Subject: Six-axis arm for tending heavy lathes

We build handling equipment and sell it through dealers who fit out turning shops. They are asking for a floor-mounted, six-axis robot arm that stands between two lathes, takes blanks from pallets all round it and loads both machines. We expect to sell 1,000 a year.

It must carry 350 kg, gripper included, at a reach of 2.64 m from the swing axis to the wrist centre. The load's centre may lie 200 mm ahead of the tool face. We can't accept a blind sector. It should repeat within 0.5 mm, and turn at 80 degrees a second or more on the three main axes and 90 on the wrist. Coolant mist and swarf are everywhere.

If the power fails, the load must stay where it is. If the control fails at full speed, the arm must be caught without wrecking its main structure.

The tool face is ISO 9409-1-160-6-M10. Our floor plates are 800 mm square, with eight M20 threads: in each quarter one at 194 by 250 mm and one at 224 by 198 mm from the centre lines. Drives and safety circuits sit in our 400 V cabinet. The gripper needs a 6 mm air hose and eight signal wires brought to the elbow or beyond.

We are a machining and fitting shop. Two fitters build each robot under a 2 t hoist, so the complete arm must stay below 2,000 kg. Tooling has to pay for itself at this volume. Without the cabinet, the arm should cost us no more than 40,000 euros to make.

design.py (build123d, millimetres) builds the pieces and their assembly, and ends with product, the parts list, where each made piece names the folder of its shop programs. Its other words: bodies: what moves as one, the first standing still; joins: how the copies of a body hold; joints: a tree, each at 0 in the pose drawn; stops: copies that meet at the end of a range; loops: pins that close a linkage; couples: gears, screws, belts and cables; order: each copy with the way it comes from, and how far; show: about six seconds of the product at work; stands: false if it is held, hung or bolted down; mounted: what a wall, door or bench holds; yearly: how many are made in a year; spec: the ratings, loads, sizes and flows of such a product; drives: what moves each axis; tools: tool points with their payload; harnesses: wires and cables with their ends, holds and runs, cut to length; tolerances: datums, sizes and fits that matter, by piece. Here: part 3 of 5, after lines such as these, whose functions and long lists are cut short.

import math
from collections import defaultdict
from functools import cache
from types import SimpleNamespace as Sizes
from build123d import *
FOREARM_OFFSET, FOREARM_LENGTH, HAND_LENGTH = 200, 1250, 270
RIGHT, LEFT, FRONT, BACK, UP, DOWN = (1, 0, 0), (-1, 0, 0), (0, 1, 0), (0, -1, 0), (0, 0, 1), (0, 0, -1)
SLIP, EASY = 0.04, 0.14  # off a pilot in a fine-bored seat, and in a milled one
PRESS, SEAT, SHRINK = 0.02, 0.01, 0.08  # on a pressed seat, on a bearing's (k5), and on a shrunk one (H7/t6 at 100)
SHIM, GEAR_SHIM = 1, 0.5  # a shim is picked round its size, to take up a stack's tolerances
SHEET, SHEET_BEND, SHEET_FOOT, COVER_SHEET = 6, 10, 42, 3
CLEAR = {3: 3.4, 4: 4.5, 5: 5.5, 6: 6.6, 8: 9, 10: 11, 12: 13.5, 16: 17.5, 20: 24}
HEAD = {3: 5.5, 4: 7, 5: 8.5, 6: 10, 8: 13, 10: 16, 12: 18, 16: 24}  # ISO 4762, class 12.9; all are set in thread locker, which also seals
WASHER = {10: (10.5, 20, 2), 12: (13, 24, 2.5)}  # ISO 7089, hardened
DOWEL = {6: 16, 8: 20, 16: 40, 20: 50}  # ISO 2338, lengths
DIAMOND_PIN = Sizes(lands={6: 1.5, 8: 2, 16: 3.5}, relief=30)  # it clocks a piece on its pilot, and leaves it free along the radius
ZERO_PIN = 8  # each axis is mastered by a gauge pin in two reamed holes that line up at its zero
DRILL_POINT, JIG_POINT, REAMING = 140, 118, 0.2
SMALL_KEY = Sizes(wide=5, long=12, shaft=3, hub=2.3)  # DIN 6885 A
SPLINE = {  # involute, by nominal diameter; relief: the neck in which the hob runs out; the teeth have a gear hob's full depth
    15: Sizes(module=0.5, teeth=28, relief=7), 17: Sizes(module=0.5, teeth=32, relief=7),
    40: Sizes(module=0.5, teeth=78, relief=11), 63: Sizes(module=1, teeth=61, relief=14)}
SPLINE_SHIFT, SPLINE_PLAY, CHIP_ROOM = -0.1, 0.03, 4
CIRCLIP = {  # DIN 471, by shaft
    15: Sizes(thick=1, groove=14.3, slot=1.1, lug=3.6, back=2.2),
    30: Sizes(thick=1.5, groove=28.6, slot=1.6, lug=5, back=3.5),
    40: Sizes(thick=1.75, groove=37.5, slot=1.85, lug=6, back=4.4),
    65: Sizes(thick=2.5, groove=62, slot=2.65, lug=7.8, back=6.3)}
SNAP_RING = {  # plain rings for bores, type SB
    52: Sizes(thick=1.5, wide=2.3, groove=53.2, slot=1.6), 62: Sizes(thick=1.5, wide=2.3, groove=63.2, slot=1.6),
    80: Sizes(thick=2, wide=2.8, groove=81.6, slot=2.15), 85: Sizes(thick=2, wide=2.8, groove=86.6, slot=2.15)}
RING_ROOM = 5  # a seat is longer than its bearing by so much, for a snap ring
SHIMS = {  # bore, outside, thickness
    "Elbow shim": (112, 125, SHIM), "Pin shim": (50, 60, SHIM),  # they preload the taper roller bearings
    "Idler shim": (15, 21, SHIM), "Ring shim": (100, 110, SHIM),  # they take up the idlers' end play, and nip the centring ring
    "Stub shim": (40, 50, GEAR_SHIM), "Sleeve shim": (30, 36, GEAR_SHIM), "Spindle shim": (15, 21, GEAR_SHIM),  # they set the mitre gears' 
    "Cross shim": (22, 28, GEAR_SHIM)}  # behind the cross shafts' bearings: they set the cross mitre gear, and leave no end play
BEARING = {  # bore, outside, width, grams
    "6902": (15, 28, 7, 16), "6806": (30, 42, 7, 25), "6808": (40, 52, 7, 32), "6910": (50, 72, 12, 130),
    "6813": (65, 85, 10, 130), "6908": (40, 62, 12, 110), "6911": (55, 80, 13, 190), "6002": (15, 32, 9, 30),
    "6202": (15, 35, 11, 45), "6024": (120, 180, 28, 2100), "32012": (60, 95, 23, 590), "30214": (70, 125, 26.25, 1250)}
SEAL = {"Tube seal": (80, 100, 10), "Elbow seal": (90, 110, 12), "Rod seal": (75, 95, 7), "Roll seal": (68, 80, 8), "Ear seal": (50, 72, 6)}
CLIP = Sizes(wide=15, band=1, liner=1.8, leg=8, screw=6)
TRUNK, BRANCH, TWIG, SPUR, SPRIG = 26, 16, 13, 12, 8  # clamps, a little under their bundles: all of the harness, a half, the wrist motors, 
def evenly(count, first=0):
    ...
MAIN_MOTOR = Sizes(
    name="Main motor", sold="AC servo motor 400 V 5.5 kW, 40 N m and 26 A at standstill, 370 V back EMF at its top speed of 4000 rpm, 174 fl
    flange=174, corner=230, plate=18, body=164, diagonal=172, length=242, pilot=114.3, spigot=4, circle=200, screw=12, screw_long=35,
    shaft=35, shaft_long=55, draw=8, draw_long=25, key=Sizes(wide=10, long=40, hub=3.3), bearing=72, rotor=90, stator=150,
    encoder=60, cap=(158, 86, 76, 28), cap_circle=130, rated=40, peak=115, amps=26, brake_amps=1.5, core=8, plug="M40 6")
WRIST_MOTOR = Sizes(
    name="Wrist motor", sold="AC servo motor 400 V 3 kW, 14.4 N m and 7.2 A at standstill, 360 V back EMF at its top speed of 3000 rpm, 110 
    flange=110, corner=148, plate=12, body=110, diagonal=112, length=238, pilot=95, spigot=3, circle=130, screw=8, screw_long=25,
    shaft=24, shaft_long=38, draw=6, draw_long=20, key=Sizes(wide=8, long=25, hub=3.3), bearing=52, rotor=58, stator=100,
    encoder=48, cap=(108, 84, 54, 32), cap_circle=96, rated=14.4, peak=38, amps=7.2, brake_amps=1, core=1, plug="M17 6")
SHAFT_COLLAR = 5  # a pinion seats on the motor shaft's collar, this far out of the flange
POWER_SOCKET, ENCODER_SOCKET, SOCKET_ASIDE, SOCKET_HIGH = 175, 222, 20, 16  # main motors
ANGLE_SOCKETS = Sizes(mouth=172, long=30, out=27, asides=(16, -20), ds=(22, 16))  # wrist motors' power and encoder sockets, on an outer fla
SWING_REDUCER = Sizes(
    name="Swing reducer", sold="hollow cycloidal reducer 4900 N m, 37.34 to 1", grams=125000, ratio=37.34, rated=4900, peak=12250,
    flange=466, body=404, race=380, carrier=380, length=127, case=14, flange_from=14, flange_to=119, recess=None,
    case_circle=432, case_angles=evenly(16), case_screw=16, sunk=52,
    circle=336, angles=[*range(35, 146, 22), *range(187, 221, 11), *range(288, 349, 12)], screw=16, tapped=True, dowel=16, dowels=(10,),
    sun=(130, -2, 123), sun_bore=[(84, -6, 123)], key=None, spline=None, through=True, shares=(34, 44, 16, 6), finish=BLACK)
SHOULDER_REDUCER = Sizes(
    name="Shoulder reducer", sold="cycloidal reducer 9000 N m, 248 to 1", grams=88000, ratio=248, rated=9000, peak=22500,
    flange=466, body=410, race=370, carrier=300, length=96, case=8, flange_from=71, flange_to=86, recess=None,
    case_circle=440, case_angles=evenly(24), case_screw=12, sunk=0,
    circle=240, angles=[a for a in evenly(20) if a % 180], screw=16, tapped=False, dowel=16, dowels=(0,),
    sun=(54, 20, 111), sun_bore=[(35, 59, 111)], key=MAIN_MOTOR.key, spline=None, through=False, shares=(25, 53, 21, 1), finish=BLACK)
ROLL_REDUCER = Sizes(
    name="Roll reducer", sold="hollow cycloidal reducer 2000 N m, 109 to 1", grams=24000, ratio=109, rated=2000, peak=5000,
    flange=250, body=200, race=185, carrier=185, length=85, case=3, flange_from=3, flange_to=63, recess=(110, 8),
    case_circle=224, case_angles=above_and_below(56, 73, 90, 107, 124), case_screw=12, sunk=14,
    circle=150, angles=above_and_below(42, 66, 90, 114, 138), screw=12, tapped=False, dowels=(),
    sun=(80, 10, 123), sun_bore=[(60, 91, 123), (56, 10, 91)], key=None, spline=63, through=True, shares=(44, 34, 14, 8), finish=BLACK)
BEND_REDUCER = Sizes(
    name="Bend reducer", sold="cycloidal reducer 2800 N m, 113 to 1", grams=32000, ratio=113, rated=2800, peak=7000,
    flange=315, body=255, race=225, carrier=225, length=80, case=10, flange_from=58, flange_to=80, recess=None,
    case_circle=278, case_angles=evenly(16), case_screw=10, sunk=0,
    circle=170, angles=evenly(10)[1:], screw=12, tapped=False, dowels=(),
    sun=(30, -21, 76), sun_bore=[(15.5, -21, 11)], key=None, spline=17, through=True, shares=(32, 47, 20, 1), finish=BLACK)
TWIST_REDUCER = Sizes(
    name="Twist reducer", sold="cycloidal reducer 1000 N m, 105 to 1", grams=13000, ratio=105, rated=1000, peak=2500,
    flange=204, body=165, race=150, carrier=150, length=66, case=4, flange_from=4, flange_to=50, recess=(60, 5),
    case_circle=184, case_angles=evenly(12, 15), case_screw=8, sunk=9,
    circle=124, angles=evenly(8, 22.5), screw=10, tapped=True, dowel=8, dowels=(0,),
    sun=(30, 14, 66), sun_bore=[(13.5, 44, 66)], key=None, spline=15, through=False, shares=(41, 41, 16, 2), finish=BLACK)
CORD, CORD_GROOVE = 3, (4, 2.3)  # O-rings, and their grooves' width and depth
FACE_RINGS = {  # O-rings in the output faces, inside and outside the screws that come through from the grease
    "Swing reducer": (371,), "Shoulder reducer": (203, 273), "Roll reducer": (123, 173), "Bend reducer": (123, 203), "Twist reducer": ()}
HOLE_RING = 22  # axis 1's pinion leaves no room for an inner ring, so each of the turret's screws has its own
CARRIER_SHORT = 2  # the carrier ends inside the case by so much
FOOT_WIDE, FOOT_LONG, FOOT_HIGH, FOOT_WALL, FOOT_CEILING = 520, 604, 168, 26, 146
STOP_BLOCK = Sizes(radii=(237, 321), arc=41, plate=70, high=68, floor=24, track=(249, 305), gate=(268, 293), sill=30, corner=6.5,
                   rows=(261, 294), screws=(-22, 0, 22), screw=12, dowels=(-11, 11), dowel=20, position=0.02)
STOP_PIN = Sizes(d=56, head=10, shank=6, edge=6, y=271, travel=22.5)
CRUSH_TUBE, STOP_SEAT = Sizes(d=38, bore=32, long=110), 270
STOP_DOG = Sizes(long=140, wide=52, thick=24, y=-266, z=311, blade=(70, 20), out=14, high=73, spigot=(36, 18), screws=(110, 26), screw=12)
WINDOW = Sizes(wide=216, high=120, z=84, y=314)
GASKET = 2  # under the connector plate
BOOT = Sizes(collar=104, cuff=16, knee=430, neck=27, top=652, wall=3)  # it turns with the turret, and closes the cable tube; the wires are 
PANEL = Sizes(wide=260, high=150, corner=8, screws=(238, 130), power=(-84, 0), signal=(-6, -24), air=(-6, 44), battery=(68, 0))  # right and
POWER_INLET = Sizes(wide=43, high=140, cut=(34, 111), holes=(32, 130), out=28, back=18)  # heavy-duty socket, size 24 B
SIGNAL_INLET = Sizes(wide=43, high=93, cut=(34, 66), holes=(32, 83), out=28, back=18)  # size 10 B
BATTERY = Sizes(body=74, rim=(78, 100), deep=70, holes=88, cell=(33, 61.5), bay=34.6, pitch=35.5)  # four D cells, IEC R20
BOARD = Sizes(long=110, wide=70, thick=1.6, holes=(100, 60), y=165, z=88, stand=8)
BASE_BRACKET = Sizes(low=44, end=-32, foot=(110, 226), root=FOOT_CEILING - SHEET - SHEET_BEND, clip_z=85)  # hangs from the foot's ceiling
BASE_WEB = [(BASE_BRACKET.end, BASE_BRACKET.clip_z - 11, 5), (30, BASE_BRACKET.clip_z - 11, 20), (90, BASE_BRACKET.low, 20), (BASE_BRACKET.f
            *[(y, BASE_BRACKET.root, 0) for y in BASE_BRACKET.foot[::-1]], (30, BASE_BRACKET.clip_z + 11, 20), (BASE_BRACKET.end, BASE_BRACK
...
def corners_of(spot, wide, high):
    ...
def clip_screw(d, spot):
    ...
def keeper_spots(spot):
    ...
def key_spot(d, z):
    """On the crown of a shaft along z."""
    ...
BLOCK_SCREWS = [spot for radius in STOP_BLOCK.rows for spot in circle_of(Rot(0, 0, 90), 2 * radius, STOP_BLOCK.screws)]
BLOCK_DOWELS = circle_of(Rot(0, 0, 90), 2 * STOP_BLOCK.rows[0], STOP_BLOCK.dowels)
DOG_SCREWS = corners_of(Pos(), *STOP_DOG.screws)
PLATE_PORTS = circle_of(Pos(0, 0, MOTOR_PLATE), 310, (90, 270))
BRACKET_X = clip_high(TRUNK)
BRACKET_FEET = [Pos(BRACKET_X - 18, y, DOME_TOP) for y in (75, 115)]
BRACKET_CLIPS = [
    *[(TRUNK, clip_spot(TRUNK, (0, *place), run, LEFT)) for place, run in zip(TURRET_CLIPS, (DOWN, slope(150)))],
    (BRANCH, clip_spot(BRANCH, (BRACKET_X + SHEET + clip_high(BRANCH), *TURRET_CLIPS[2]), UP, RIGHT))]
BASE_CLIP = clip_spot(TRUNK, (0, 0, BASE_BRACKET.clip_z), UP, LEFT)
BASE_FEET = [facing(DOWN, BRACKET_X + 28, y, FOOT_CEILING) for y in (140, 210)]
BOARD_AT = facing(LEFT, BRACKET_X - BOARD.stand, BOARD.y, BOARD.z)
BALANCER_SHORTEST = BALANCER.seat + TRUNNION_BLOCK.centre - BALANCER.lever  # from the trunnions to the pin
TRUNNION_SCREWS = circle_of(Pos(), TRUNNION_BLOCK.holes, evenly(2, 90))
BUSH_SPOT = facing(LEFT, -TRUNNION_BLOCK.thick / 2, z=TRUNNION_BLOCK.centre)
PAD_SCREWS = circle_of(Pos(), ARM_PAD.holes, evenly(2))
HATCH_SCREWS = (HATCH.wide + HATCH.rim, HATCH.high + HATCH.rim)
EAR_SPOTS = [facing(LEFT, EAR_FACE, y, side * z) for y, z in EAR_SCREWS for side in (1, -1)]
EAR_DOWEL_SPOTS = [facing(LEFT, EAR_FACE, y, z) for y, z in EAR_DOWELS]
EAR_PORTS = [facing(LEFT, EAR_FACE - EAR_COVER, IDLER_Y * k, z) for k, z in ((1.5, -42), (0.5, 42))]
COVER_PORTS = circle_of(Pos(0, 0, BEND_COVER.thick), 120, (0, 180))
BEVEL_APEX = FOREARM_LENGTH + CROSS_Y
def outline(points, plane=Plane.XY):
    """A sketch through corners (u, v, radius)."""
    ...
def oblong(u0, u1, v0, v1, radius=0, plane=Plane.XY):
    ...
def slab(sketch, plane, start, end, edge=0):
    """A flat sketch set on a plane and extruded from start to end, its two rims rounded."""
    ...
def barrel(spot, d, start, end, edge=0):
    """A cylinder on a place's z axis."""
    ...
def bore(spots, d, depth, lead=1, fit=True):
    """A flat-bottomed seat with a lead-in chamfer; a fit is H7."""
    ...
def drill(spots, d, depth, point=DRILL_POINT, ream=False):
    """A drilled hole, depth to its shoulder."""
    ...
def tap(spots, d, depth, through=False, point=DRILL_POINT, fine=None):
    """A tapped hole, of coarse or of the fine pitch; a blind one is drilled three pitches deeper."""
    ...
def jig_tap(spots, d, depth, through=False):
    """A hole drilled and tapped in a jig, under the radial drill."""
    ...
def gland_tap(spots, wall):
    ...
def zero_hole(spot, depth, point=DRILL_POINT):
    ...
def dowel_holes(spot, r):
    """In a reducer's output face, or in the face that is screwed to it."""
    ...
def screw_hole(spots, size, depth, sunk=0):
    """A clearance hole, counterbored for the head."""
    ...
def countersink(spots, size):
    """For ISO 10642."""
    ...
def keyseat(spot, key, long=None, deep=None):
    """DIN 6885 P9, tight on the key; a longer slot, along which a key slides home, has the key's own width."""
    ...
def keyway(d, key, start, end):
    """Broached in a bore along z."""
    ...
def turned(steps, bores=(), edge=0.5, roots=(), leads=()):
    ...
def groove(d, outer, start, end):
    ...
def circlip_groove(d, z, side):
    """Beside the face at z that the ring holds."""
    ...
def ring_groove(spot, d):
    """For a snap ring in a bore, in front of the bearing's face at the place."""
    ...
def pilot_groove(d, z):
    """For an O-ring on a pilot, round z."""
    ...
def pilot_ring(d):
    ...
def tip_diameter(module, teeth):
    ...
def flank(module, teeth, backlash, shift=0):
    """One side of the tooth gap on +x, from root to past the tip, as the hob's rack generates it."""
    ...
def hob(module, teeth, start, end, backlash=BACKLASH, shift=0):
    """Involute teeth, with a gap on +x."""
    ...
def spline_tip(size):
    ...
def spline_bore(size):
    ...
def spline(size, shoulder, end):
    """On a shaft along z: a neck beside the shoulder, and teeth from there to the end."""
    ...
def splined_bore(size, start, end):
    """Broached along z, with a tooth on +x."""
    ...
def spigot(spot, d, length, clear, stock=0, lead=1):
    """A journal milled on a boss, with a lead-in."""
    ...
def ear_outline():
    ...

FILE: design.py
def draw_seat(motor):
    """Where the head of a pinion's draw screw bears, from the motor's flange."""
    return motor.shaft_long + 8


def pinion_blank(motor, steps):
    """It is keyed on the motor's shaft, and drawn onto the collar by a screw."""
    floor, end = motor.shaft_long + 2, steps[-1][2]
    turned(steps, [(motor.shaft, SHAFT_COLLAR, floor)])
    drill([facing(DOWN, z=floor)], CLEAR[motor.draw], draw_seat(motor) - floor + 1)
    drill([Pos(0, 0, end)], 2 * motor.draw + 2, end - draw_seat(motor), point=180)
    keyway(motor.shaft, motor.key, SHAFT_COLLAR, floor - 5)


def make_swing_pinion():
    m, (journal, _, _, _) = MAIN_MOTOR, BEARING["6911"]
    end = SWING_MOTOR_Z - CENTRE_GEAR.z - CENTRE_GEAR.hub + 1
    teeth, neck = end - CENTRE_GEAR.wide - 2, SWING_MOTOR_Z - PINION_BEARING_Z
    tip = tip_diameter(SWING_MODULE, SWING_PINION_TEETH)
    with BuildPart() as pinion:
        pinion_blank(m, [(journal, SHAFT_COLLAR, neck), (tip, neck, end)])
        groove(tip - 5 * SWING_MODULE, tip, neck, teeth)  # the hob runs out here
        hob(SWING_MODULE, SWING_PINION_TEETH, teeth, end)
    return pinion.part


def make_elbow_shaft():
    s, journal, (left, right) = ELBOW_SHAFT, BEARING["30214"][0] + PRESS, ELBOW_SHAFT.sockets
    land, inner = s.d - SLIP / 2, HOUSING_HUB.inner
    with BuildPart() as shaft:
        turned([(journal, -s.end, s.end), (land, -s.bearing, -inner), (right + SHRINK, -HOUSING_FACE, inner),
                (left + SHRINK, inner, HOUSING_FACE), (s.collar, HOUSING_FACE, FORK_IN - 1), (land, inner, s.bearing)],
               edge=1, roots=[(land, FORK_IN - 1, 5), (land, -HOUSING_FACE, s.root), (journal, s.bearing, s.root), (journal, -s.bearing, s.root)])
        groove(s.waist, left + SHRINK, -inner - 2, inner + 2)  # the sockets overhang their seats; the harness passes behind the waist
        tap([Pos(0, 0, s.end)], s.puller, 2 * s.puller)
    return shaft.part


def make_elbow_cap():
    c, (_, seat, wide, _) = ELBOW_CAP, BEARING["30214"]
    start, top = ELBOW_SHAFT.bearing + wide + SHIM, BOSS_FACE + c.thick
    with BuildPart() as cap:
        turned([(seat - EASY, start, BOSS_FACE), (c.d, BOSS_FACE, top)], [(c.room, start, BOSS_FACE)], edge=1)
        screw_hole(circle_of(Pos(0, 0, top), c.circle, evenly(6)), c.screw, c.thick, sunk=c.screw + 1)
        tap([Pos(0, 0, top)], 6, c.thick, through=True)  # for a grease nipple
    return cap.part


def rod_journal(middle):
    """A rod pin's seal land and bearing seat, from the face that it is screwed to; middle: the rod's middle plane.

    The seat is g6: the pin slides through both cones, which are shut in the rod's eye, so no press force passes the rollers.
    """
    d, _, wide, _ = BEARING["32012"]
    half = ROD_RIB / 2 + wide
    return [(SEAL["Rod seal"][0] - SLIP / 2, 0, middle - half), (d - SLIP / 2, middle - half, middle + half + PIN.past)]


def make_crank_pin():
    p, steps = CRANK_PIN, rod_journal(ROD_X - CRANK_PIN_FACE)
    with BuildPart() as pin:
        turned([(p.flange, -p.thick, 0), *steps], edge=1, roots=[(*steps[1][:2], PIN.root)])
        tap([Pos(0, 0, steps[-1][2])], PIN.screw, 26)
        screw_hole(circle_of(facing(DOWN, z=-p.thick), p.circle, evenly(4, 45)), p.screw, p.thick)
    return pin.part


def make_tail_pin():
    p, steps = TAIL_PIN, rod_journal(TAIL.left - ROD_X)
    with BuildPart() as pin:
        turned([(p.spigot - SLIP / 2, -p.long, 0), (p.flange, 0, p.thick), *steps], edge=1, roots=[(steps[0][0], p.thick, p.root), (*steps[1][:2], PIN.root)])
        tap([Pos(0, 0, steps[-1][2])], PIN.screw, 26)
        screw_hole(circle_of(Pos(0, 0, p.thick), p.circle, evenly(6, 30)), p.screw, p.thick, sunk=p.screw + 1)
    return pin.part


def make_pin_cap():
    with BuildPart() as cap:
        turned([(SEAL["Rod seal"][0] - SLIP / 2, 0, PIN.cap)], [(BEARING["32012"][0] + SLIP, 0, PIN.past + SHIM)])
        screw_hole([Pos(0, 0, PIN.cap)], PIN.screw, PIN.cap - PIN.past)
        countersink([Pos(0, 0, PIN.cap)], PIN.screw)
    return cap.part


def balancer_journal():
    """From the pin's seat: where the rod end's ring begins and ends, and where the pin ends."""
    start = BALANCER_PIN.seat - BALANCER.x - ROD_END.ring / 2
    return start, start + ROD_END.ring, start + ROD_END.ring + BALANCER_PIN.past


def make_balancer_pin():
    """One screw draws its collar down on the lower arm and so takes the moment; the pressed pilot takes the shear."""
    p, journal, (start, ring, end) = BALANCER_PIN, ROD_END.bore + SEAT, balancer_journal()
    with BuildPart() as pin:
        turned([(p.pilot[0] + 2 * PRESS, -p.pilot[1], 0), (p.collar, 0, start - p.shoulder[1]), (p.shoulder[0], 0, start), (journal, start, end)],
               [(CLEAR[p.screw], -p.pilot[1], end)], edge=1, roots=[(journal, start, p.root)])
        circlip_groove(ROD_END.bore, ring, 1)
    return pin.part


def make_stop_pin():
    p = STOP_PIN
    with BuildPart() as pin:
        turned([(CRUSH_TUBE.bore + 2 * PRESS, -p.shank, 0), (p.d, 0, p.head)], leads=[(p.d, p.head, p.edge)])
    return pin.part


def make_crush_tube():
    t = CRUSH_TUBE
    with BuildPart() as tube:
        turned([(t.d, -t.long / 2, t.long / 2)], [(t.bore, -t.long / 2, t.long / 2)])
    return tube.part


# ================================================================ wrist drives in the elbow housing and the forearm
def wrist_pinion(drive):
    m, start = WRIST_MOTOR, drive.y - MOTOR_FACE - 1
    end = start + GEAR_WIDE + 2
    with BuildPart() as pinion:
        pinion_blank(m, [(PINION_STEM, SHAFT_COLLAR, start), (tip_diameter(WRIST_MODULE, drive.pinion), start, end)])
        hob(WRIST_MODULE, drive.pinion, start, end)
    return pinion.part


def make_roll_pinion():
    return wrist_pinion(ROLL_DRIVE)


def make_bend_pinion():
    return wrist_pinion(BEND_DRIVE)


def make_twist_pinion():
    return wrist_pinion(TWIST_DRIVE)


def wrist_gear(drive):
    long = GEAR_WIDE + GEAR_HUB + drive.sunk
    with BuildPart() as gear:
        turned([(tip_diameter(WRIST_MODULE, drive.gear), 0, GEAR_WIDE), (drive.hub, GEAR_WIDE, long)], [(drive.seat if drive.key else spline_bore(drive.seat), 0, long)])
        if drive.key:
            keyway(drive.seat, drive.key, 0, long)
        else:
            splined_bore(drive.seat, 0, long)
        hob(WRIST_MODULE, drive.gear, 0, GEAR_WIDE)
    return gear.part


def make_roll_gear():
    return wrist_gear(ROLL_DRIVE)


def make_bend_gear():
    return wrist_gear(BEND_DRIVE)


def make_twist_gear():
    return wrist_gear(TWIST_DRIVE)


def gear_key(drive):
    return key_spot(drive.seat, drive.y + GEAR_WIDE / 2 + 1)


def drive_shaft(drive, steady, steps, bores=()):
    """One of the three concentric members: a gear's seat behind; in front a bearing that ends at steady, and a splined plug."""
    plug, seat = drive.front - COUPLING - SPLINE[drive.spline].relief, drive.rear if drive.key else BEND_DRIVE.rear
    with BuildPart() as shaft:
        turned([(spline_tip(drive.spline), drive.rear, drive.front), (drive.seat, seat, plug), *steps],
               [(drive.bore, drive.rear, drive.front), *bores] if drive.bore else [], edge=0.4)
        circlip_groove(drive.seat, drive.y, -1)
        circlip_groove(drive.seat, steady, 1)
        if drive is ROLL_DRIVE:
            ring_groove(facing(DOWN, z=drive.rear + RING_ROOM), BEARING["6808"][1])
        if drive.key:
            keyseat(gear_key(drive), drive.key)
        else:
            spline(drive.spline, seat, drive.rear)
        spline(drive.spline, plug, drive.front)
    return shaft.part


ROLL_LAND = [SNOUT_FACE + RING_ROOM + BEARING["6813"][2] + y for y in (0, 16)]  # hardened, for the seal

def make_roll_tube():
    d, (_, seat, wide, _) = ROLL_DRIVE, BEARING["6808"]
    return drive_shaft(d, ROLL_STEADY + BEARING["6813"][2], [(SEAL["Roll seal"][0], *ROLL_LAND), (d.d, ROLL_LAND[1], ROLL_STEADY)],
                       [(seat, d.rear, d.rear + RING_ROOM + wide), (seat, BEND_STEADY - 2, d.front), (seat + 1, BEND_STEADY + wide + 2, d.front)])


def make_bend_tube():
    d, outer, (_, seat, wide, _) = BEND_DRIVE, BEARING["6808"][2], BEARING["6002"]
    return drive_shaft(d, BEND_STEADY + outer, [(d.d, ROLL_DRIVE.rear + RING_ROOM + outer, BEND_STEADY)], [(seat - SEAT, d.rear, d.rear + wide), (seat - SEAT, d.front - wide, d.front)])


def make_twist_shaft():
    start, end = BEND_DRIVE.rear + BEARING["6002"][2], BEND_DRIVE.front - BEARING["6002"][2]
    return drive_shaft(TWIST_DRIVE, BEND_DRIVE.front, [(SPINDLE_BODY, start, end), (TWIST_DRIVE.d, start + 4, end - 4)])


def bevel_middle(bevel):
    return (bevel.front + bevel.end) / 2


STUB_KEY = key_spot(BEND_DRIVE.seat, BEVEL_APEX - bevel_middle(LARGE_BEVEL))
STUB_BEARING = BEVEL_APEX - SMALL_BEVEL.end - NECK - BEARING["6902"][2]


def make_bend_stub():
    d, socket, mouth = BEND_DRIVE, BEND_SOCKET, spline_bore(BEND_DRIVE.spline)
    start, shoulder, end = socket.start, BEVEL_APEX - LARGE_BEVEL.end - BEARING["6908"][2], BEVEL_APEX - SMALL_BEVEL.end
    with BuildPart() as stub:
        turned([(socket.d, start, shoulder - 4), (d.d + 2, start, shoulder), (d.seat, start, end)],
               [(mouth, start, d.front + 1 + CHIP_ROOM), (socket.bore, start, end), (BEARING["6902"][1] - SEAT, STUB_BEARING, end)], edge=0.4, leads=[(mouth, start, socket.lead)])
        circlip_groove(d.seat, BEVEL_APEX - LARGE_BEVEL.front, 1)
        keyseat(STUB_KEY, d.key)
        splined_bore(d.spline, start, d.front + 1)
    return stub.part


def make_twist_stub():
    d, socket, mouth = TWIST_DRIVE, TWIST_SOCKET, spline_bore(TWIST_DRIVE.spline)
    start, hub, end = socket.start, STUB_BEARING + BEARING["6902"][2], BEVEL_APEX - SMALL_BEVEL.front + 3.5
    with BuildPart() as stub:
        turned([(socket.d, start, STUB_BEARING - 4), (SPINDLE_BODY, start, STUB_BEARING), (SPINDLE, start, hub), (spline_tip(SPINDLE), start, end)],
               [(mouth, start, d.front + 1 + CHIP_ROOM)], edge=0.4, leads=[(mouth, start, socket.lead)])
        circlip_groove(SPINDLE, BEVEL_APEX - SMALL_BEVEL.front, 1)
        spline(SPINDLE, hub, end)
        splined_bore(d.spline, start, d.front + 1)
    return stub.part


# ================================================================ turned pieces of the wrist
def make_centring_ring():
    """It is pressed into the wrist body against a shoulder; its rear end pilots the roll reducer, which nips it through a shim."""
    (d, deep), (_, seat, wide, _) = ROLL_REDUCER.recess, BEARING["6908"]
    start, end = WRIST_FACE - deep + SHIM, CROSS_Y - LARGE_BEVEL.end
    with BuildPart() as ring:
        turned([(d - SLIP / 2, start, end), (RING_SEAT + 2 * PRESS, WRIST_FACE + 0.5, end), (seat + 10, start, end + RING_ROOM)],
               [(seat - 6, start, end), (seat, end - wide, end + RING_ROOM)], edge=0.4)
        ring_groove(Pos(0, 0, end), seat)
    return ring.part


CROSS_HUB = Sizes(d=23, end=BEND_PLANE + EAR_WIDE + NECK)
SLEEVE_KEY = key_spot(SLEEVE_D, -bevel_middle(SMALL_BEVEL))
SLEEVE_BEARINGS = (TWIST_PLANE + EAR_WIDE + 1, -SMALL_BEVEL.end - BEARING["6806"][2])
QUILL_BEARINGS = (SMALL_BEVEL.end + NECK, DRUM_FLOOR - BEARING["6902"][2])


def make_cross_shaft():
    wide, shoulder = BEARING["6902"][2], LARGE_BEVEL.front - NECK
    with BuildPart() as shaft:
        turned([(SPINDLE, EAR_FACE - wide, LARGE_BEVEL.end + wide), (spline_tip(CROSS_SPLINE), EAR_FACE, LARGE_BEVEL.end), (SPINDLE_BODY, CROSS_HUB.end, shoulder)], edge=0.4)
        spline(CROSS_SPLINE, CROSS_HUB.end, EAR_FACE)
        spline(CROSS_SPLINE, shoulder, LARGE_BEVEL.end)
    return shaft.part


def make_cross_gear():
    end = BEND_PLANE + EAR_WIDE
    with BuildPart() as gear:
        turned([(CROSS_HUB.d, EAR_FACE, CROSS_HUB.end), (tip_diameter(EAR_MODULE, EAR_TEETH), BEND_PLANE, end)], [(spline_bore(CROSS_SPLINE), EAR_FACE, CROSS_HUB.end)], edge=0.4)
        splined_bore(CROSS_SPLINE, EAR_FACE, CROSS_HUB.end)
        hob(EAR_MODULE, EAR_TEETH, BEND_PLANE, end)
    return gear.part


def carrier_spots(z):
    return circle_of(facing(DOWN, z=z), CARRIER_FLANGE.circle, evenly(4, 45))


def make_sleeve_gear():
    end = -SMALL_BEVEL.front + 4
    with BuildPart() as gear:
        turned([(tip_diameter(EAR_MODULE, EAR_TEETH), TWIST_PLANE, TWIST_PLANE + EAR_WIDE), (SLEEVE_D + 4, TWIST_PLANE, SLEEVE_BEARINGS[0]),
                (SLEEVE_D + SEAT, TWIST_PLANE, end)], [(SLEEVE_BORE, TWIST_PLANE, end), (CROSS_HUB.d + 2, TWIST_PLANE, CROSS_HUB.end + 1)], edge=0.4)
        circlip_groove(SLEEVE_D, -SMALL_BEVEL.front, 1)
        keyseat(SLEEVE_KEY, SMALL_KEY)
        drill(carrier_spots(TWIST_PLANE), CARRIER_FLANGE.access, EAR_WIDE + 1, point=JIG_POINT)  # the carrier's screws pass here
        hob(EAR_MODULE, EAR_TEETH, TWIST_PLANE, TWIST_PLANE + EAR_WIDE)
    return gear.part


def make_idler_gear():
    _, seat, wide, _ = BEARING["6202"]
    with BuildPart() as gear:
        turned([(tip_diameter(EAR_MODULE, EAR_TEETH), 0, EAR_WIDE)], [(seat - PRESS, 0, wide), (seat - 4, 0, EAR_WIDE)], edge=0.4)
        hob(EAR_MODULE, EAR_TEETH, 0, EAR_WIDE)
    return gear.part


def make_idler_pin():
    wide = BEARING["6202"][2]
    with BuildPart() as pin:
        turned([(SPINDLE, EAR_FACE - 6, BEND_PLANE + wide), (SPINDLE_BODY, BEND_PLANE + wide, TWIST_PLANE + EAR_WIDE - wide),
                (SPINDLE + SEAT, TWIST_PLANE, EAR_IN - 1)], edge=0.4)
    return pin.part


def make_bearing_carrier():
    c, (_, seat, wide, _) = CARRIER_FLANGE, BEARING["6806"]
    start, end = EAR_FLOOR - c.thick, -SMALL_BEVEL.end
    with BuildPart() as carrier:
        turned([(c.d, start, EAR_FLOOR), (BEARING["6910"][0] + PRESS, start, end)],
               [(seat, start, SLEEVE_BEARINGS[0] + wide), (seat - 3, start, end), (seat, SLEEVE_BEARINGS[1], end)], edge=0.4)
        screw_hole(carrier_spots(start), c.screw, c.thick)
        countersink(carrier_spots(start), c.screw)
    return carrier.part


def make_cross_cap():
    c, (_, seat, wide, _) = CROSS_CAP, BEARING["6902"]
    start = LARGE_BEVEL.end - WRIST_ARM.out
    with BuildPart() as cap:
        turned([(c.spigot - SLIP, start, 0), (c.d, 0, c.thick)], [(seat, start, start + wide + GEAR_SHIM), (seat - 4, start, start + wide + 3)])
        pilot_groove(c.spigot, c.ring)
        screw_hole(circle_of(Pos(0, 0, c.thick), c.circle, evenly(4, 45)), c.screw, c.thick)
    return cap.part


def make_twist_quill():
    q, (_, seat, wide, _) = QUILL, BEARING["6902"]
    start, end = QUILL_BEARINGS[0], DRUM_FLOOR + q.thick
    heads = circle_of(Pos(0, 0, end), q.circle, q.angles)
    with BuildPart() as quill:
        turned([(q.d, start, end), (q.pilot - SLIP, DRUM_FLOOR - q.pilot_long, end), (q.flange, DRUM_FLOOR, end)],
               [(seat, start, start + wide), (q.bore, start, end), (seat, QUILL_BEARINGS[1], end)])
        screw_hole(heads, q.screw, q.thick)
        countersink(heads, q.screw)
    return quill.part


def make_quill_shaft():
    start, end, seats = SMALL_BEVEL.front - 3.5, DRUM_FLOOR + 28, (QUILL_BEARINGS[0], DRUM_FLOOR + 3)
    with BuildPart() as shaft:
        turned([(spline_tip(SPINDLE), start, end), (SPINDLE, *seats), (SPINDLE_BODY, QUILL_BEARINGS[0] + BEARING["6902"][2], QUILL_BEARINGS[1])], edge=0.4)
        circlip_groove(SPINDLE, SMALL_BEVEL.front, -1)
        circlip_groove(SPINDLE, DRUM_FLOOR, 1)
        spline(SPINDLE, seats[0], start)
        spline(SPINDLE, seats[1], end)
    return shaft.part


def make_tool_flange():  # ISO 9409-1-160-6-M10
    r, thick = TWIST_REDUCER, HAND_LENGTH - TWIST_FACE
    face = Pos(0, 0, thick)
    with BuildPart() as flange:
        turned([(r.recess[0] - SLIP, 1 - r.recess[1], 0), (TOOL.hub[0], 0, thick), (TOOL.d, TOOL.hub[1], thick)], [(TOOL.recess[0], thick - TOOL.recess[1], thick)], edge=1)
        screw_hole(circle_of(face, r.circle, r.angles), r.screw, thick, sunk=r.screw + 1)
        jig_tap(circle_of(face, TOOL.circle, evenly(6)), TOOL.screw, thick - TOOL.hub[1], through=True)
        drill(circle_of(face, TOOL.circle, [270]), TOOL.dowel, 11, ream=True)
        drill(circle_of(face, r.circle, r.dowels), r.dowel, thick + 1, ream=True)
        zero_hole(face * Pos(0, r.case_circle / 2), thick - TOOL.hub[1] + 1)
    return flange.part


# ================================================================ milled blocks and covers
def sector(radii, arc):
    """Part of a ring, that many degrees each side of +y."""
    with BuildSketch() as part:
        Circle(radii[1])
        Circle(radii[0], mode=Mode.SUBTRACT)
        for side in (1, -1):
            split(bisect_by=Plane(Rot(0, 0, side * arc) * facing((side, 0, 0))))
    return part.sketch


def stop_track():
    """Its jaws lie flat against the pins at the ends of their travel."""
    with BuildSketch() as track:
        add(sector(STOP_BLOCK.track, STOP_BLOCK.arc))
        for side in (1, -1):
            split(bisect_by=Plane(Rot(0, 0, side * STOP_PIN.travel) * along(facing((side, 0, 0)), -CRUSH_TUBE.long / 2 - STOP_PIN.head)))
        fillet(track.vertices(), STOP_BLOCK.corner)
    return track.sketch


def make_stop_block():
    b = STOP_BLOCK
    with BuildPart() as block:
        extrude(sector(b.radii, b.arc), amount=b.high)
        add(slab(stop_track(), Plane.XY, b.floor, b.high), mode=Mode.SUBTRACT)
        add(slab(sector(b.gate, b.arc + 1), Plane.XY, b.sill, b.high), mode=Mode.SUBTRACT)  # the dog's blade passes through the jaws
        screw_hole([along(s, b.floor) for s in BLOCK_SCREWS], b.screw, b.floor, sunk=b.screw + 1)
        drill([along(s, b.floor) for s in BLOCK_DOWELS], b.dowel, b.floor + 2, ream=True)
    return block.part


def dog_blade():
    with BuildSketch() as blade:
        with Locations((0, STOP_DOG.out)):
            SlotOverall(*STOP_DOG.blade)
    return blade.sketch


def make_stop_dog():
    """Its spigot takes the blow into the turret; the screws only keep it from tipping."""
    g = STOP_DOG
    with BuildPart() as dog:
        Box(g.long, g.wide, g.thick, align=(Align.CENTER, Align.CENTER, Align.MIN))
        extrude(dog.faces().sort_by(Axis.Z)[0], amount=g.spigot[1])
        spigot(facing(DOWN, z=-g.spigot[1]), g.spigot[0] - SLIP, g.spigot[1], g.long + 12)
        extrude(dog_blade(), amount=g.high)
        screw_hole([along(s, g.thick) for s in DOG_SCREWS], g.screw, g.thick, sunk=g.screw + 1)
    return dog.part


def make_trunnion_block():
    """The gas spring presses it onto its seat; the two line up on the trunnions before they are screwed tight."""
    b = TRUNNION_BLOCK
    with BuildPart() as block:
        Box(b.thick, b.long, b.high, align=(Align.CENTER, Align.CENTER, Align.MIN))
        bore([BUSH_SPOT], TRUNNION_BUSH.d, b.thick + 0.5, lead=TRUNNION_BUSH.wall)
        screw_hole([along(s, b.high) for s in TRUNNION_SCREWS], b.screw, b.high, sunk=b.high - b.grip)
    return block.part


def make_motor_plate():
    r, m, top, web = SHOULDER_REDUCER, MAIN_MOTOR, Pos(0, 0, MOTOR_PLATE), MOTOR_PLATE - PLATE_RECESS
    with BuildPart() as plate:
        Cylinder(MOTOR_PLATE_D / 2, MOTOR_PLATE, align=(Align.CENTER, Align.CENTER, Align.MIN))
        bore([facing(DOWN)], r.body, PLATE_RECESS)
        bore([facing(DOWN, z=PLATE_RECESS)], m.pilot, web + 0.5, lead=0)
        chamfer(plate.edges().group_by(Axis.Z)[-1], COVER_EDGE)
        screw_hole(circle_of(facing(DOWN), r.case_circle, r.case_angles), r.case_screw, MOTOR_PLATE)
        drill([flipped(s) for s in keeper_spots(Pos())], HEAD[KEEPERS.screw] + 2, KEEPERS.screw + 1, point=180)
        jig_tap(circle_of(top, m.circle, evenly(4, 45)), m.screw, web, through=True)
        jig_tap(PLATE_PORTS, 6, web, through=True)
    return plate.part


def make_bend_cover():
    r, top = BEND_REDUCER, Pos(0, 0, BEND_COVER.thick)
    with BuildPart() as cover:
        Cylinder(BEND_COVER.d / 2, BEND_COVER.thick, align=(Align.CENTER, Align.CENTER, Align.MIN))
        chamfer(cover.edges().group_by(Axis.Z)[-1], COVER_EDGE)
        screw_hole(circle_of(top, r.case_circle, r.case_angles), r.case_screw, BEND_COVER.thick)
        drill(circle_of(top, r.case_circle, r.case_angles), BEND_COVER.seats, BEND_COVER.sunk, point=180)
        jig_tap(COVER_PORTS, 6, BEND_COVER.thick, through=True)
    return cover.part


def make_ear_cover():
    """The idler pin and a diamond pin locate it; it lies metal to metal, on anaerobic flange sealant."""
    _, seat, wide, _ = BEARING["6902"]
    with BuildPart() as cover:
        extrude(Plane.YZ.offset(EAR_FACE) * ear_outline(), amount=EAR_COVER, dir=LEFT)
        seats = [facing(RIGHT, EAR_FACE, y) for y in (0, CROSS_Y)]
        bore(seats, seat, wide + GEAR_SHIM, lead=0.5)
        bore([along(s, -wide - GEAR_SHIM) for s in seats], seat - 4, 1, lead=0, fit=False)
        bore([facing(RIGHT, EAR_FACE, IDLER_Y)], SPINDLE, 7, lead=0.5)
        screw_hole([flipped(s) for s in EAR_SPOTS], 5, EAR_COVER)
        drill([flipped(s) for s in EAR_DOWEL_SPOTS], 6, 8, ream=True)
        screw_hole([facing(RIGHT, EAR_FACE, *BEND_ZERO)], ZERO_PIN, EAR_COVER)
        jig_tap(EAR_PORTS, 6, EAR_COVER, through=True)
    return cover.part


# ================================================================ sheet metal, mouldings and the board
*INLET_SPOTS, AIR_SPOT, BATTERY_SPOT = (Pos(*place, SHEET) for place in (PANEL.power, PANEL.signal, PANEL.air, PANEL.battery))
INLET_SCREWS = corners_of(INLET_SPOTS[0], *POWER_INLET.holes) + corners_of(INLET_SPOTS[1], *SIGNAL_INLET.holes)
BATTERY_SCREWS = [BATTERY_SPOT * Pos(0, side * BATTERY.holes / 2) for side in (1, -1)]


def panel_outline():
    with BuildSketch() as panel:
        RectangleRounded(PANEL.wide, PANEL.high, PANEL.corner)
        with GridLocations(*PANEL.screws, 2, 2):
            Circle(CLEAR[6] / 2, mode=Mode.SUBTRACT)
        for place, inlet in ((PANEL.power, POWER_INLET), (PANEL.signal, SIGNAL_INLET)):
            with Locations(place):
                RectangleRounded(inlet.cut[0] + 1, inlet.cut[1] + 1, 2, mode=Mode.SUBTRACT)
        with Locations(PANEL.battery):
            RectangleRounded(BATTERY.body + 1, BATTERY.body + 1, 4, mode=Mode.SUBTRACT)
    return panel.sketch


def make_connector_plate():
    with BuildPart() as plate:
        extrude(panel_outline(), amount=SHEET)
        jig_tap(INLET_SCREWS + BATTERY_SCREWS, 4, SHEET, through=True)
        gland_tap([AIR_SPOT], SHEET)
    return plate.part


def make_panel_gasket():
    with BuildPart() as gasket:
        with BuildSketch():
            RectangleRounded(PANEL.wide, PANEL.high, PANEL.corner)
            RectangleRounded(WINDOW.wide, WINDOW.high, PANEL.corner, mode=Mode.SUBTRACT)
            with GridLocations(*PANEL.screws, 2, 2):
                Circle(CLEAR[6] / 2, mode=Mode.SUBTRACT)
        extrude(amount=GASKET)
    return gasket.part


def boot_side(grow):
    """The boot's inside from below, or what lies that far outside it."""
    wide, narrow = BOOT.collar / 2 + grow, BOOT.neck / 2 + grow
    return [(wide, DOME_TOP, 0), (wide, BOOT.knee, 20), (narrow, BOOT.top - BOOT.cuff - 2, 20), (narrow, BOOT.top, 0)]


def make_cable_boot():
    with BuildPart() as boot:
        revolve(outline(boot_side(BOOT.wall) + boot_side(0)[::-1], Plane.XZ), axis=Axis.Z)
    return boot.part


def make_arm_cover():
    with BuildPart() as cover:
        with BuildSketch():
            RectangleRounded(HATCH.wide + 2 * HATCH.rim - 2, HATCH.high + 2 * HATCH.rim - 2, 12)
            with GridLocations(*HATCH_SCREWS, 2, 2):
                Circle(CLEAR[HATCH.screw] / 2, mode=Mode.SUBTRACT)
        extrude(amount=COVER_SHEET)
    return cover.part


def bent_foot(plane, start, end):
    """The bend and the foot of a bracket whose web's far face stands on u = 0 of the plane; the foot lies on v = 0."""
    high = SHEET + SHEET_BEND
    section = [(-SHEET_FOOT, 0, 0), (0, 0, high), (0, high + 1, 0), (-SHEET, high + 1, 0), (-SHEET, SHEET, SHEET_BEND), (-SHEET_FOOT, SHEET, 0)]
    add(slab(outline(section), plane, start, end))


def make_base_bracket():
    with BuildPart() as bracket:
        extrude(outline(BASE_WEB, Plane.YZ.offset(BRACKET_X)), amount=SHEET, dir=RIGHT)
        bent_foot(Plane((BRACKET_X, 0, FOOT_CEILING), x_dir=LEFT, z_dir=BACK), -BASE_BRACKET.foot[1], -BASE_BRACKET.foot[0])
        drill([along(s, SHEET) for s in BASE_FEET], CLEAR[CLIP.screw], SHEET + 1, point=JIG_POINT)
        jig_tap([clip_screw(TRUNK, BASE_CLIP)], CLIP.screw, SHEET, through=True)
        jig_tap(corners_of(along(BOARD_AT, -BOARD.stand), *BOARD.holes), 3, SHEET, through=True)
    return bracket.part


def make_turret_bracket():
    with BuildPart() as bracket:
        extrude(outline(TURRET_BRACKET, Plane.YZ.offset(BRACKET_X)), amount=SHEET, dir=RIGHT)
        bent_foot(Plane((BRACKET_X + SHEET, 0, DOME_TOP), x_dir=RIGHT, z_dir=BACK), -TURRET_BRACKET[1][0], -TURRET_BRACKET[0][0])
        drill([along(s, SHEET) for s in BRACKET_FEET], CLEAR[CLIP.screw], SHEET + 1, point=JIG_POINT)
        jig_tap([clip_screw(d, s) for d, s in BRACKET_CLIPS], CLIP.screw, SHEET, through=True)
    return bracket.part


CAP_WALL, CAP_SCREW = 3, 4


def octagon(flats, diagonal, radius):
    with BuildSketch() as shape:
        Rectangle(flats, flats)
        Rectangle(diagonal, diagonal, rotation=45, mode=Mode.INTERSECT)
        fillet(shape.vertices(), radius)
    return shape.sketch


def encoder_cap(motor):
    flats, foot, crown, high = motor.cap
    with BuildPart() as cap:
        extrude(octagon(flats, flats + motor.diagonal - motor.body, 6), amount=CAP_WALL, taper=2)
        with Locations((0, 0, CAP_WALL)):
            Cone(foot / 2, crown / 2, high - CAP_WALL, align=(Align.CENTER, Align.CENTER, Align.MIN))
        fillet(cap.edges().group_by(Axis.Z)[-1], 4)
        fillet([e for e in cap.edges().filter_by(GeomType.CIRCLE) if abs(e.radius - foot / 2) < 0.01], 1.5)
        spread = (foot - crown) / 2 / (high - CAP_WALL)
        mouth = foot / 2 + CAP_WALL * (spread - math.hypot(1, spread))
        revolve(outline([(0, -1, 0), (mouth + 6, -1, 0), (mouth + 6, 0, 0), (mouth, 0, 4), (mouth - spread * (high - CAP_WALL), high - CAP_WALL, 1.5), (0, high - CAP_WALL, 0)], Plane.XZ),
                axis=Axis.Z, mode=Mode.SUBTRACT)
        with PolarLocations(motor.cap_circle / 2, 4):
            Hole(CLEAR[CAP_SCREW] / 2)
    return cap.part


def make_main_encoder_cap():
    return encoder_cap(MAIN_MOTOR)


def make_wrist_encoder_cap():
    return encoder_cap(WRIST_MOTOR)


def make_encoder_board():
    with BuildPart() as board:
        with BuildSketch():
            Rectangle(BOARD.long, BOARD.wide)
            with GridLocations(*BOARD.holes, 2, 2):
                Circle(1.6, mode=Mode.SUBTRACT)
        extrude(amount=BOARD.thick)
    return board.part


# ================================================================ bought servo motors: the flange lies on z = 0, the shaft points to +z
def motor_bays(m):
    """From and to along z of what the case holds."""
    return Sizes(front=(-23, -6), stator=(-m.length + 66, -30), brake=(-m.length + 26, -m.length + 60), rear=(-m.length + 5, -m.length + 22))


def motor_sockets(m):
    """The mouths of the power and the encoder socket."""
    if m is MAIN_MOTOR:
        return [facing(RIGHT, m.body / 2 + SOCKET_HIGH, SOCKET_ASIDE, -z) for z in (POWER_SOCKET, ENCODER_SOCKET)]
    return [Pos(m.body / 2 + ANGLE_SOCKETS.out, y, -ANGLE_SOCKETS.mouth) for y in ANGLE_SOCKETS.asides]


def motor_ring(m):
    return m.pilot + 7


def make_motor_case(m):
    bays, axis = motor_bays(m), Pos()
    with BuildPart() as case:
        with BuildSketch():
            Rectangle(m.flange, m.flange)
            Circle(m.corner / 2, mode=Mode.INTERSECT)
            with PolarLocations(m.circle / 2, 4, 45):
                Circle(CLEAR[m.screw] / 2, mode=Mode.SUBTRACT)
        extrude(amount=-m.plate)
        extrude(octagon(m.body, m.diagonal, 6), amount=-m.length)
        turned([(m.pilot - SLIP, -2, m.spigot)])
        if m is MAIN_MOTOR:
            add([barrel(mouth, d, -SOCKET_HIGH - 8, 0) for mouth, d in zip(motor_sockets(m), (38, 15))])
        else:
            for mouth, d in zip(motor_sockets(m), ANGLE_SOCKETS.ds):
                add(barrel(mouth, d, -ANGLE_SOCKETS.long, 0, edge=1))
                add(barrel(mouth * facing(LEFT, z=d / 2 - ANGLE_SOCKETS.long), d - 4, 0, ANGLE_SOCKETS.out + 4))
        for d, start, end in ((m.stator, bays.brake[0], bays.stator[1]), (m.bearing, bays.rear[0], bays.front[1]), (m.shaft + 7, -m.length, m.spigot)):
            add(barrel(axis, d, start, end), mode=Mode.SUBTRACT)
        cord_groove(motor_ring(m), 0, -1)
        tap(circle_of(facing(DOWN, z=-m.length), m.cap_circle, evenly(4)), CAP_SCREW, 9)
    return case.part


def make_motor_stator(m):
    start, end = motor_bays(m).stator
    with BuildPart() as stator:
        turned([(m.stator, start + 18, end - 18), (m.stator - 12, start, end - 2)], [(m.rotor + 1.5, start, end), (m.rotor + 10, start, start + 18), (m.rotor + 10, end - 18, end)], edge=1)
    return stator.part


def make_motor_rotor(m):
    bays = motor_bays(m)
    with BuildPart() as rotor:
        turned([(m.shaft - SLIP / 2, 0, m.shaft_long), (m.shaft + 6, -m.length + 2, SHAFT_COLLAR), (10, -m.length - 14, 0),
                (m.rotor, bays.stator[0] + 18, bays.stator[1] - 18), (m.stator - 30, bays.brake[1] - 11, bays.brake[1] - 6)])  # magnets; brake disc
        with BuildSketch(Plane(key_spot(m.shaft - 4, (SHAFT_COLLAR + m.shaft_long) / 2))):
            SlotOverall(m.key.long, m.key.wide)
        extrude(amount=5)
        tap([Pos(0, 0, m.shaft_long)], m.draw, 2.5 * m.draw)
    return rotor.part


def make_motor_brake(m):
    start, end = motor_bays(m).brake
    with BuildPart() as brake:
        turned([(m.stator - 14, start, end)], [(m.shaft + 12, start, end), (m.stator - 26, end - 11.1, end - 5.9)])
    return brake.part


def make_motor_bearing(m):
    start, end = motor_bays(m).front
    with BuildPart() as bearing:
        turned([(m.bearing, 0, end - start)], [(m.shaft + 6 + SLIP, 0, end - start)])
    return bearing.part


def make_motor_encoder(m):
    with BuildPart() as encoder:
        turned([(m.encoder, -m.length - 20, -m.length)], [(10.5, -m.length - 15, -m.length)], edge=1)
    return encoder.part


# ================================================================ bought cycloidal reducers: the output face lies on z = 0, the unit below it
def cord_groove(d, z, side):
    """For an O-ring of mean diameter d, in the face at z."""
    wide, deep = CORD_GROOVE
    groove(d - wide, d + wide - 1, *sorted((z, z + side * deep)))


def reducer_layout(r):
    back = r.length - CARRIER_SHORT
    crank = (r.sun[0] / 2 + r.circle / 2 - HEAD[r.screw] / 2 - 3) / 2
    radial = r.flange_to < r.length
    return Sizes(back=back, gap=(0.36 * r.length, 0.62 * r.length), rows=(0.25 * r.length, 0.72 * r.length), ball=r.race / 60,
                 crank=crank, planet=crank - r.sun[0] / 2 - 0.2, planet_wide=0.12 * r.length, head=back - r.screw - (2 if r.screw > 12 else 1),
                 radial=radial, case_ring=pilot_ring(r.body) if radial else r.race + 14)

def make_reducer_case(r):
    inside = reducer_layout(r)
    with BuildPart() as case:
        turned([(r.body - SLIP, -r.length, -r.case), (r.flange - SLIP, -r.flange_to, -r.flange_from)], [(r.race + 1, -r.length, 0)], edge=1)
        for depth in inside.rows:  # the two rows of the output bearing
            with Locations((0, 0, -depth)):
                Torus(r.race / 2, inside.ball)
        if inside.radial:
            pilot_groove(r.body, -r.length + 2.5 + CORD_GROOVE[0] / 2)
        else:
            cord_groove(inside.case_ring, -r.length, 1)
        screw_hole(circle_of(Pos(0, 0, -r.flange_from), r.case_circle, r.case_angles), r.case_screw, r.flange_to - r.flange_from, r.sunk)
        if r is SHOULDER_REDUCER:
            screw_hole(keeper_spots(facing(DOWN, z=-r.flange_to)), KEEPERS.screw, r.flange_to - r.flange_from)
        if r is TWIST_REDUCER:
            zero_hole(Pos(0, r.case_circle / 2, -r.flange_from), 12)
    return case.part


def make_reducer_carrier(r):
    inside = reducer_layout(r)
    with BuildPart() as carrier:
        bores = [(r.sun[0] + 0.1, -r.length, 0 if r.through else -r.sun[1] + 1)] + ([(r.recess[0], -r.recess[1], 0)] if r.recess else [])
        turned([(r.carrier - SLIP, -inside.back, 0), (r.race - SLIP, -inside.back, -r.case)], bores)
        groove(1, r.race, -inside.gap[1], -inside.gap[0])
        add([barrel(post, HEAD[r.screw] + 2, -inside.gap[1], -inside.gap[0]) for post in circle_of(Pos(), r.circle, r.angles)])
        for depth in inside.rows:
            with Locations((0, 0, -depth)):
                Torus(r.race / 2, inside.ball + 0.1, mode=Mode.SUBTRACT)
        for crank in circle_of(Pos(), 2 * inside.crank, evenly(3)):
            add(barrel(crank, inside.planet, -inside.back, -inside.rows[0]), mode=Mode.SUBTRACT)
        add(barrel(Pos(), 2 * (inside.crank + inside.planet) + 2, -r.length, -inside.back + inside.planet_wide + 1), mode=Mode.SUBTRACT)
        if r.dowels:
            dowel_holes(Pos(), r)
        for mean in FACE_RINGS[r.name]:
            cord_groove(mean, 0, -1)
        if r is SWING_REDUCER:
            drill(circle_of(Pos(), r.circle, r.angles), HOLE_RING + CORD, CORD_GROOVE[1], point=180)
        if r.tapped:
            tap(circle_of(Pos(), r.circle, r.angles), r.screw, 2 * r.screw)
        else:
            screw_hole(circle_of(facing(DOWN, z=-inside.back), r.circle, r.angles), r.screw, inside.back, inside.back - inside.head)
    return carrier.part


def make_reducer_discs(r):
    """The two opposed discs on their three cranks, each crank with its planet."""
    inside = reducer_layout(r)
    start, end = inside.gap
    with BuildPart() as discs:
        for throw, top in ((1, start + 0.5), (-1, (start + end) / 2 + 0.5)):
            with BuildSketch(Plane.XY.offset(-top)):
                with Locations((throw, 0)):
                    Circle(r.race / 2 - 1.5)
                    Circle(r.sun[0] / 2 + 4, mode=Mode.SUBTRACT)
                with Locations(*circle_of(Pos(throw, 0), r.circle, r.angles)):
                    Circle(HEAD[r.screw] / 2 + 2.5, mode=Mode.SUBTRACT)
            extrude(amount=-((end - start) / 2 - 1))
        for crank in circle_of(Pos(), 2 * inside.crank, evenly(3)):
            add(barrel(crank, inside.planet, -inside.back, -inside.rows[0]))
            add(barrel(crank, 2 * inside.planet, -inside.back, -inside.back + inside.planet_wide))
    return discs.part


def make_reducer_input(r):
    d, start, end = r.sun
    gap = reducer_layout(r).gap
    with BuildPart() as gear:
        pilot = [(CENTRE_GEAR.pilot - SLIP, 0, -r.sun_bore[0][1])] if r is SWING_REDUCER else []
        turned([(d, -end, -start), (d + 4, -gap[1] + 0.1, -gap[0] - 0.1), *pilot], [(b, -to, -frm) for b, frm, to in r.sun_bore],
               leads=[(r.sun_bore[0][0], -end, BEND_SOCKET.lead)] * (r is ROLL_REDUCER))
        b, frm, to = r.sun_bore[0]
        if r.key:
            keyway(b, r.key, -to, -frm)
        elif r.spline:
            splined_bore(r.spline, -to, -frm)
        else:
            tap(circle_of(Pos(0, 0, -start), CENTRE_GEAR.circle, evenly(6)), CENTRE_GEAR.screw, 2 * CENTRE_GEAR.screw)
    return gear.part


# ================================================================ bought balancer: it pulls along z
def gas_room():
    """From and to of the cylinder's bore."""
    g = GAS_SPRING
    return g.nose[1] - g.head - g.stroke - g.piston, g.nose[1] - g.head


def make_balancer_cylinder():
    """The trunnions lie on the x axis."""
    g, bush = GAS_SPRING, TRUNNION_BUSH
    with BuildPart() as cylinder:
        turned([(g.d, -g.tail, g.shoulder), (g.nose[0], 0, g.nose[1])], [(g.bore, *gas_room()), (g.rod, 0, g.nose[1]), (4, -g.tail, 0)],  # the last vents the piston's back
               edge=2, leads=[(g.d, g.shoulder, 8)])
        for way in (RIGHT, LEFT):
            add(barrel(facing(way), bush.flange, g.bore / 2 + 1, g.cheeks / 2))
            add(barrel(facing(way), bush.bore - SLIP, g.cheeks / 2 - 1, g.cheeks / 2 + g.trunnion, edge=1))
        add(barrel(facing(LEFT, z=2 * g.valve[0] - g.tail), g.valve[0], g.d / 2 - 4, g.d / 2 + g.valve[1], edge=1))  # filling and test valve, under its cap
    return cylinder.part


def rod_tip():
    return GAS_SPRING.engaged - ROD_END.long


def make_balancer_rod():
    """The origin is the middle of the rod end's eye."""
    g, foot = GAS_SPRING, -ROD_END.long - 4
    end, (flats, long) = gas_room()[0] + g.reserve - BALANCER_SHORTEST, g.flats
    with BuildPart() as rod:
        turned([(g.bore - EASY, end, end + g.piston), (g.rod - SLIP, end, foot), (ROD_END.thread, foot, rod_tip())], edge=1)
        with Locations(*circle_of(Pos(0, 0, foot - long), 2 * flats, evenly(2))):
            Box(flats, g.rod, long, mode=Mode.SUBTRACT)
    return rod.part


def make_rod_end():
    """Its slit shank points to -z."""
    e, (out, high) = ROD_END, ROD_END.clamp
    with BuildPart() as eye:
        add(barrel(facing(RIGHT), e.d, -e.wide / 2, e.wide / 2, edge=2))
        add(barrel(Pos(), e.shank, -e.long, e.deep + 6 - e.long, edge=2))
        add(slab(oblong(-e.wide / 2 - 4, e.wide / 2 + 4, -out, out, 4), Plane.XY, 1 - e.long, high - e.long))
        add([barrel(facing(RIGHT, y=side * (out - 10), z=high / 2 - e.long), HEAD[10], 0, e.shank / 2) for side in (1, -1)])
        Sphere(e.ball / 2 + SLIP / 2, mode=Mode.SUBTRACT)
        add(barrel(Pos(), e.thread, -e.long, e.deep - e.long), mode=Mode.SUBTRACT)
        add(slab(oblong(-1, 1, -out, out), Plane.XY, -e.long, e.deep - e.long), mode=Mode.SUBTRACT)
    return eye.part


def make_rod_end_ball():
    e = ROD_END
    with BuildPart() as ball:
        Sphere(e.ball / 2)
        add(barrel(Pos(), e.ball + 2, -e.ring / 2, e.ring / 2), mode=Mode.INTERSECT)
        Hole(e.bore / 2)
        chamfer(ball.edges().filter_by(GeomType.CIRCLE).filter_by(lambda edge: abs(edge.radius - e.bore / 2) < 0.01), 1)
    return ball.part


# ================================================================ standard parts
def make_mitre_gear(name):
    """Its apex is at the origin and its hub toward +z."""
    size, d, key, _ = MITRE_GEARS[name]
    radius, m = BEVEL_MODULE * size.teeth / 2, BEVEL_MODULE
    cone, lean = radius * math.sqrt(2), m / math.sqrt(2)
    toe = 1 - BEVEL_FACE / cone
    tip, root = (radius + lean, radius - lean), (radius - 1.6 * lean, radius + 1.6 * lean)
    hub = [(d / 2 + 8, size.back), (d / 2 + 8, size.end - 1), (d / 2 + 3, size.end - 1)] if size.end - size.back > 2 else [(d / 2 + 2, size.back)]
    hole, front, end, nose = d / 2 if key else spline_bore(d) / 2, size.front, size.end + NECK * (d == SPINDLE) - GEAR_SHIM * (d != CROSS_SPLINE), []
    if d == CROSS_SPLINE:
        front, nose = front - NECK, [(CROSS_HUB.d / 2, front - NECK), (CROSS_HUB.d / 2, front)]
    side = [(x - cone, y) for x, y in flank(m, size.teeth * math.sqrt(2), BEVEL_BACKLASH)]
    gap = [(u, -y) for u, y in side[::-1]] + side + [(2 * m, 0)]
    ends = [Wire.make_polygon([Vector(radius + u / math.sqrt(2), y, radius - u / math.sqrt(2)) * k for u, y in gap]) for k in (toe - 0.05, 1.05)]
    with BuildPart() as gear:
        with BuildSketch(Plane.XZ):
            Polygon((hole, front), *nose, (size.dish / 2, size.front), (root[0] * toe, root[1] * toe), (tip[0] * toe, tip[1] * toe), tip,
                    (2 * radius - size.back, size.back), *hub, (hub[-1][0], end), (hole, end), align=None)
        revolve(axis=Axis.Z)
        space = Solid.make_loft(ends, ruled=True)
        add([space.rotate(Axis.Z, a) for a in evenly(size.teeth)], mode=Mode.SUBTRACT)
        if key:
            keyway(d, key, 0, end)
        else:
            splined_bore(d, 0, end)
    return gear.part


def make_bearing_ring(number, outer):
    """It stands on z = 0; a taper roller bearing's outer ring has its back there."""
    d, big, wide, _ = BEARING[number]
    low, high = d / 2, big / 2
    span = high - low
    with BuildPart() as ring:
        with BuildSketch(Plane.XZ) as section:
            if len(number) == 5 and outer:
                Polygon((high - 0.36 * span, 0), (high, 0), (high, 0.78 * wide), (high - 0.12 * span, 0.78 * wide), align=None)
            elif len(number) == 5:
                Polygon((low, 0.06 * wide), (low + 0.2 * span, 0.06 * wide), (high - 0.33 * span - 0.04, 0.0975 * wide), (high - 0.12 * span - 0.04, 0.78 * wide),
                        (low + 0.42 * span, 0.88 * wide), (low + 0.42 * span, wide), (low, wide), align=None)
            else:
                with Locations((high - 0.15 * span if outer else low + 0.15 * span, wide / 2)):
                    Rectangle(0.3 * span, wide)
                with Locations((low + span / 2, wide / 2)):
                    Circle(0.28 * span + (0 if outer else 0.04), mode=Mode.ADD if outer else Mode.SUBTRACT)
            chamfer(section.vertices().group_by(Axis.X)[-1 if outer else 0], min(0.06 * wide, 1 if outer else 1.5))
        revolve(axis=Axis.Z)
    return ring.part


def make_seal(name):
    d, big, wide = SEAL[name]
    shape = [(0.93, 0), (1, 0.1), (1, 1), (0.74, 1), (0.74, 0.28), (0.36, 0.28), (0.4, 0.95), (0.23, 0.95), (0, 0.72), (0.2, 0.28), (0.22, 0)]
    with BuildPart() as seal:
        with BuildSketch(Plane.XZ):
            Polygon(*[(d / 2 + a * (big - d) / 2, b * wide) for a, b in shape], align=None)
        revolve(axis=Axis.Z)
    return seal.part


def make_trunnion_bush():
    """The flange lies on z = 0; the joint is at -y, on the side that bears no load."""
    b = TRUNNION_BUSH
    with BuildPart() as bush:
        turned([(b.d, b.wall - b.long, 0), (b.flange, 0, b.wall)], [(b.bore, b.wall - b.long, b.wall)], leads=[(b.bore, b.wall, 1.2)])
        with Locations((0, -b.flange / 2)):
            Box(0.4, b.flange, 2 * b.long, mode=Mode.SUBTRACT)
    return bush.part


def make_o_ring(mean):
    with BuildPart() as ring:
        Torus(mean / 2, CORD / 2)
    return ring.part


def hex_socket(z, flats, depth):
    with BuildSketch(Plane.XY.offset(z)) as hexagon:
        RegularPolygon(flats / 2, 6, major_radius=False)
    extrude(hexagon.sketch, amount=-depth, mode=Mode.SUBTRACT)


def make_screw(d, length):  # ISO 4762
    with BuildPart() as screw:
        add([barrel(Pos(), d, -length, 0), barrel(Pos(), HEAD[d], 0, d)])
        chamfer(screw.edges().group_by(Axis.Z)[0] + screw.edges().group_by(Axis.Z)[-1], min(0.1 * d, 0.6))
        hex_socket(d, {3: 2.5, 4: 3, 5: 4, 6: 5, 8: 6, 10: 8, 12: 10, 16: 14}[d], 0.55 * d)
    return screw.part


def make_sunk_screw(d, length):  # ISO 10642
    with BuildPart() as screw:
        with BuildSketch(Plane.XZ):
            Polygon((0, 0), (0, -length), (d / 2 - 0.5, -length), (d / 2, 0.5 - length), (d / 2, -0.62 * d), (1.12 * d, 0), align=None)
        revolve(axis=Axis.Z)
        hex_socket(0, {4: 2.5, 5: 3, 12: 8}[d], 0.38 * d)
    return screw.part


def make_vent_plug():
    return make_screw(6, 8)


def make_flat_ring(d, outside, thick, gap=0):
    with BuildPart() as ring:
        with BuildSketch():
            Circle(outside / 2)
            Circle(d / 2, mode=Mode.SUBTRACT)
            if gap:
                Rectangle(gap, outside, align=(Align.CENTER, Align.MAX), mode=Mode.SUBTRACT)
        extrude(amount=thick)
    return ring.part


def make_washer(d):
    return make_flat_ring(*WASHER[d])


def make_shim(name):
    d, outside, thick = SHIMS[name]
    return make_flat_ring(d + EASY, outside - EASY, thick)


def make_snap_ring(d):
    ring = SNAP_RING[d]
    return make_flat_ring(ring.groove - 2 * ring.wide, ring.groove, ring.thick, gap=d / 8)


def make_grease_nipple():  # DIN 71412 A M6
    with BuildPart() as nipple:
        with BuildSketch(Plane.XZ):
            Polygon((0, -5.5), (2.4, -5.5), (3, -4.9), (3, 3), (2.45, 4.4), (2.45, 5.8), (3.25, 6.8), (3.25, 7.9), (1.6, 10.5), (0, 10.5), align=None)
        revolve(axis=Axis.Z)
        with BuildSketch():
            RegularPolygon(3.5, 6, major_radius=False)
        extrude(amount=3)
    return nipple.part


def make_dowel(d):
    with BuildPart() as dowel:
        turned([(d, 0, DOWEL[d])], edge=0.1 * d)
    return dowel.part


def make_diamond_pin(d):
    """Its round half is set in retaining compound; the other bears on two lands, at +y and -y."""
    land, long, slope = DIAMOND_PIN.lands[d], DOWEL[d], math.tan(math.radians(DIAMOND_PIN.relief))
    crest = math.sqrt(d ** 2 - land ** 2) / 2 + land / 2 / slope
    waist = crest * slope
    with BuildPart() as pin:
        turned([(d - SLIP, 0, long / 2), (d - SLIP / 2, long / 2, long)], edge=0.1 * d)
        with BuildSketch():
            Circle(d)
            Polygon((waist, 0), (0, crest), (-waist, 0), (0, -crest), align=None, mode=Mode.SUBTRACT)
        extrude(amount=long / 2, mode=Mode.SUBTRACT)
    return pin.part


def make_key(key):
    with BuildPart() as bar:
        with BuildSketch():
            SlotOverall(key.long, key.wide)
        extrude(amount=key.wide)
    return bar.part


def make_circlip(d):
    c = CIRCLIP[d]
    with BuildPart() as ring:
        with BuildSketch():
            with Locations((0, -c.groove / 2)):
                Rectangle(3 * c.lug, 2 * c.lug)
            Circle(c.groove / 2 + c.lug, mode=Mode.INTERSECT)
            with Locations((0, 0.2 * c.back)):
                Circle(c.groove / 2 + 0.8 * c.back)
            Circle(c.groove / 2, mode=Mode.SUBTRACT)
            Rectangle(0.8 * c.lug, d, align=(Align.CENTER, Align.MAX), mode=Mode.SUBTRACT)
        extrude(amount=c.thick)
    return ring.part


def make_buffer(size):
    with BuildPart() as buffer:
        add([barrel(Pos(), size.d, 0, size.high), barrel(Pos(), size.stud, -size.long, 0)])
        fillet(buffer.edges().group_by(Axis.Z)[-1], 8)
    return buffer.part


def make_stop_pad():
    """The screws bear on its steel backing."""
    p = ARM_PAD
    with BuildPart() as pad:
        extrude(oblong(-p.wide / 2, p.wide / 2, -p.long / 2, p.long / 2, 4), amount=p.thick)
        fillet(pad.edges().group_by(Axis.Z)[-1], 2)
        screw_hole([along(s, p.thick) for s in PAD_SCREWS], p.screw, p.thick, sunk=p.thick - p.backing)
    return pad.part
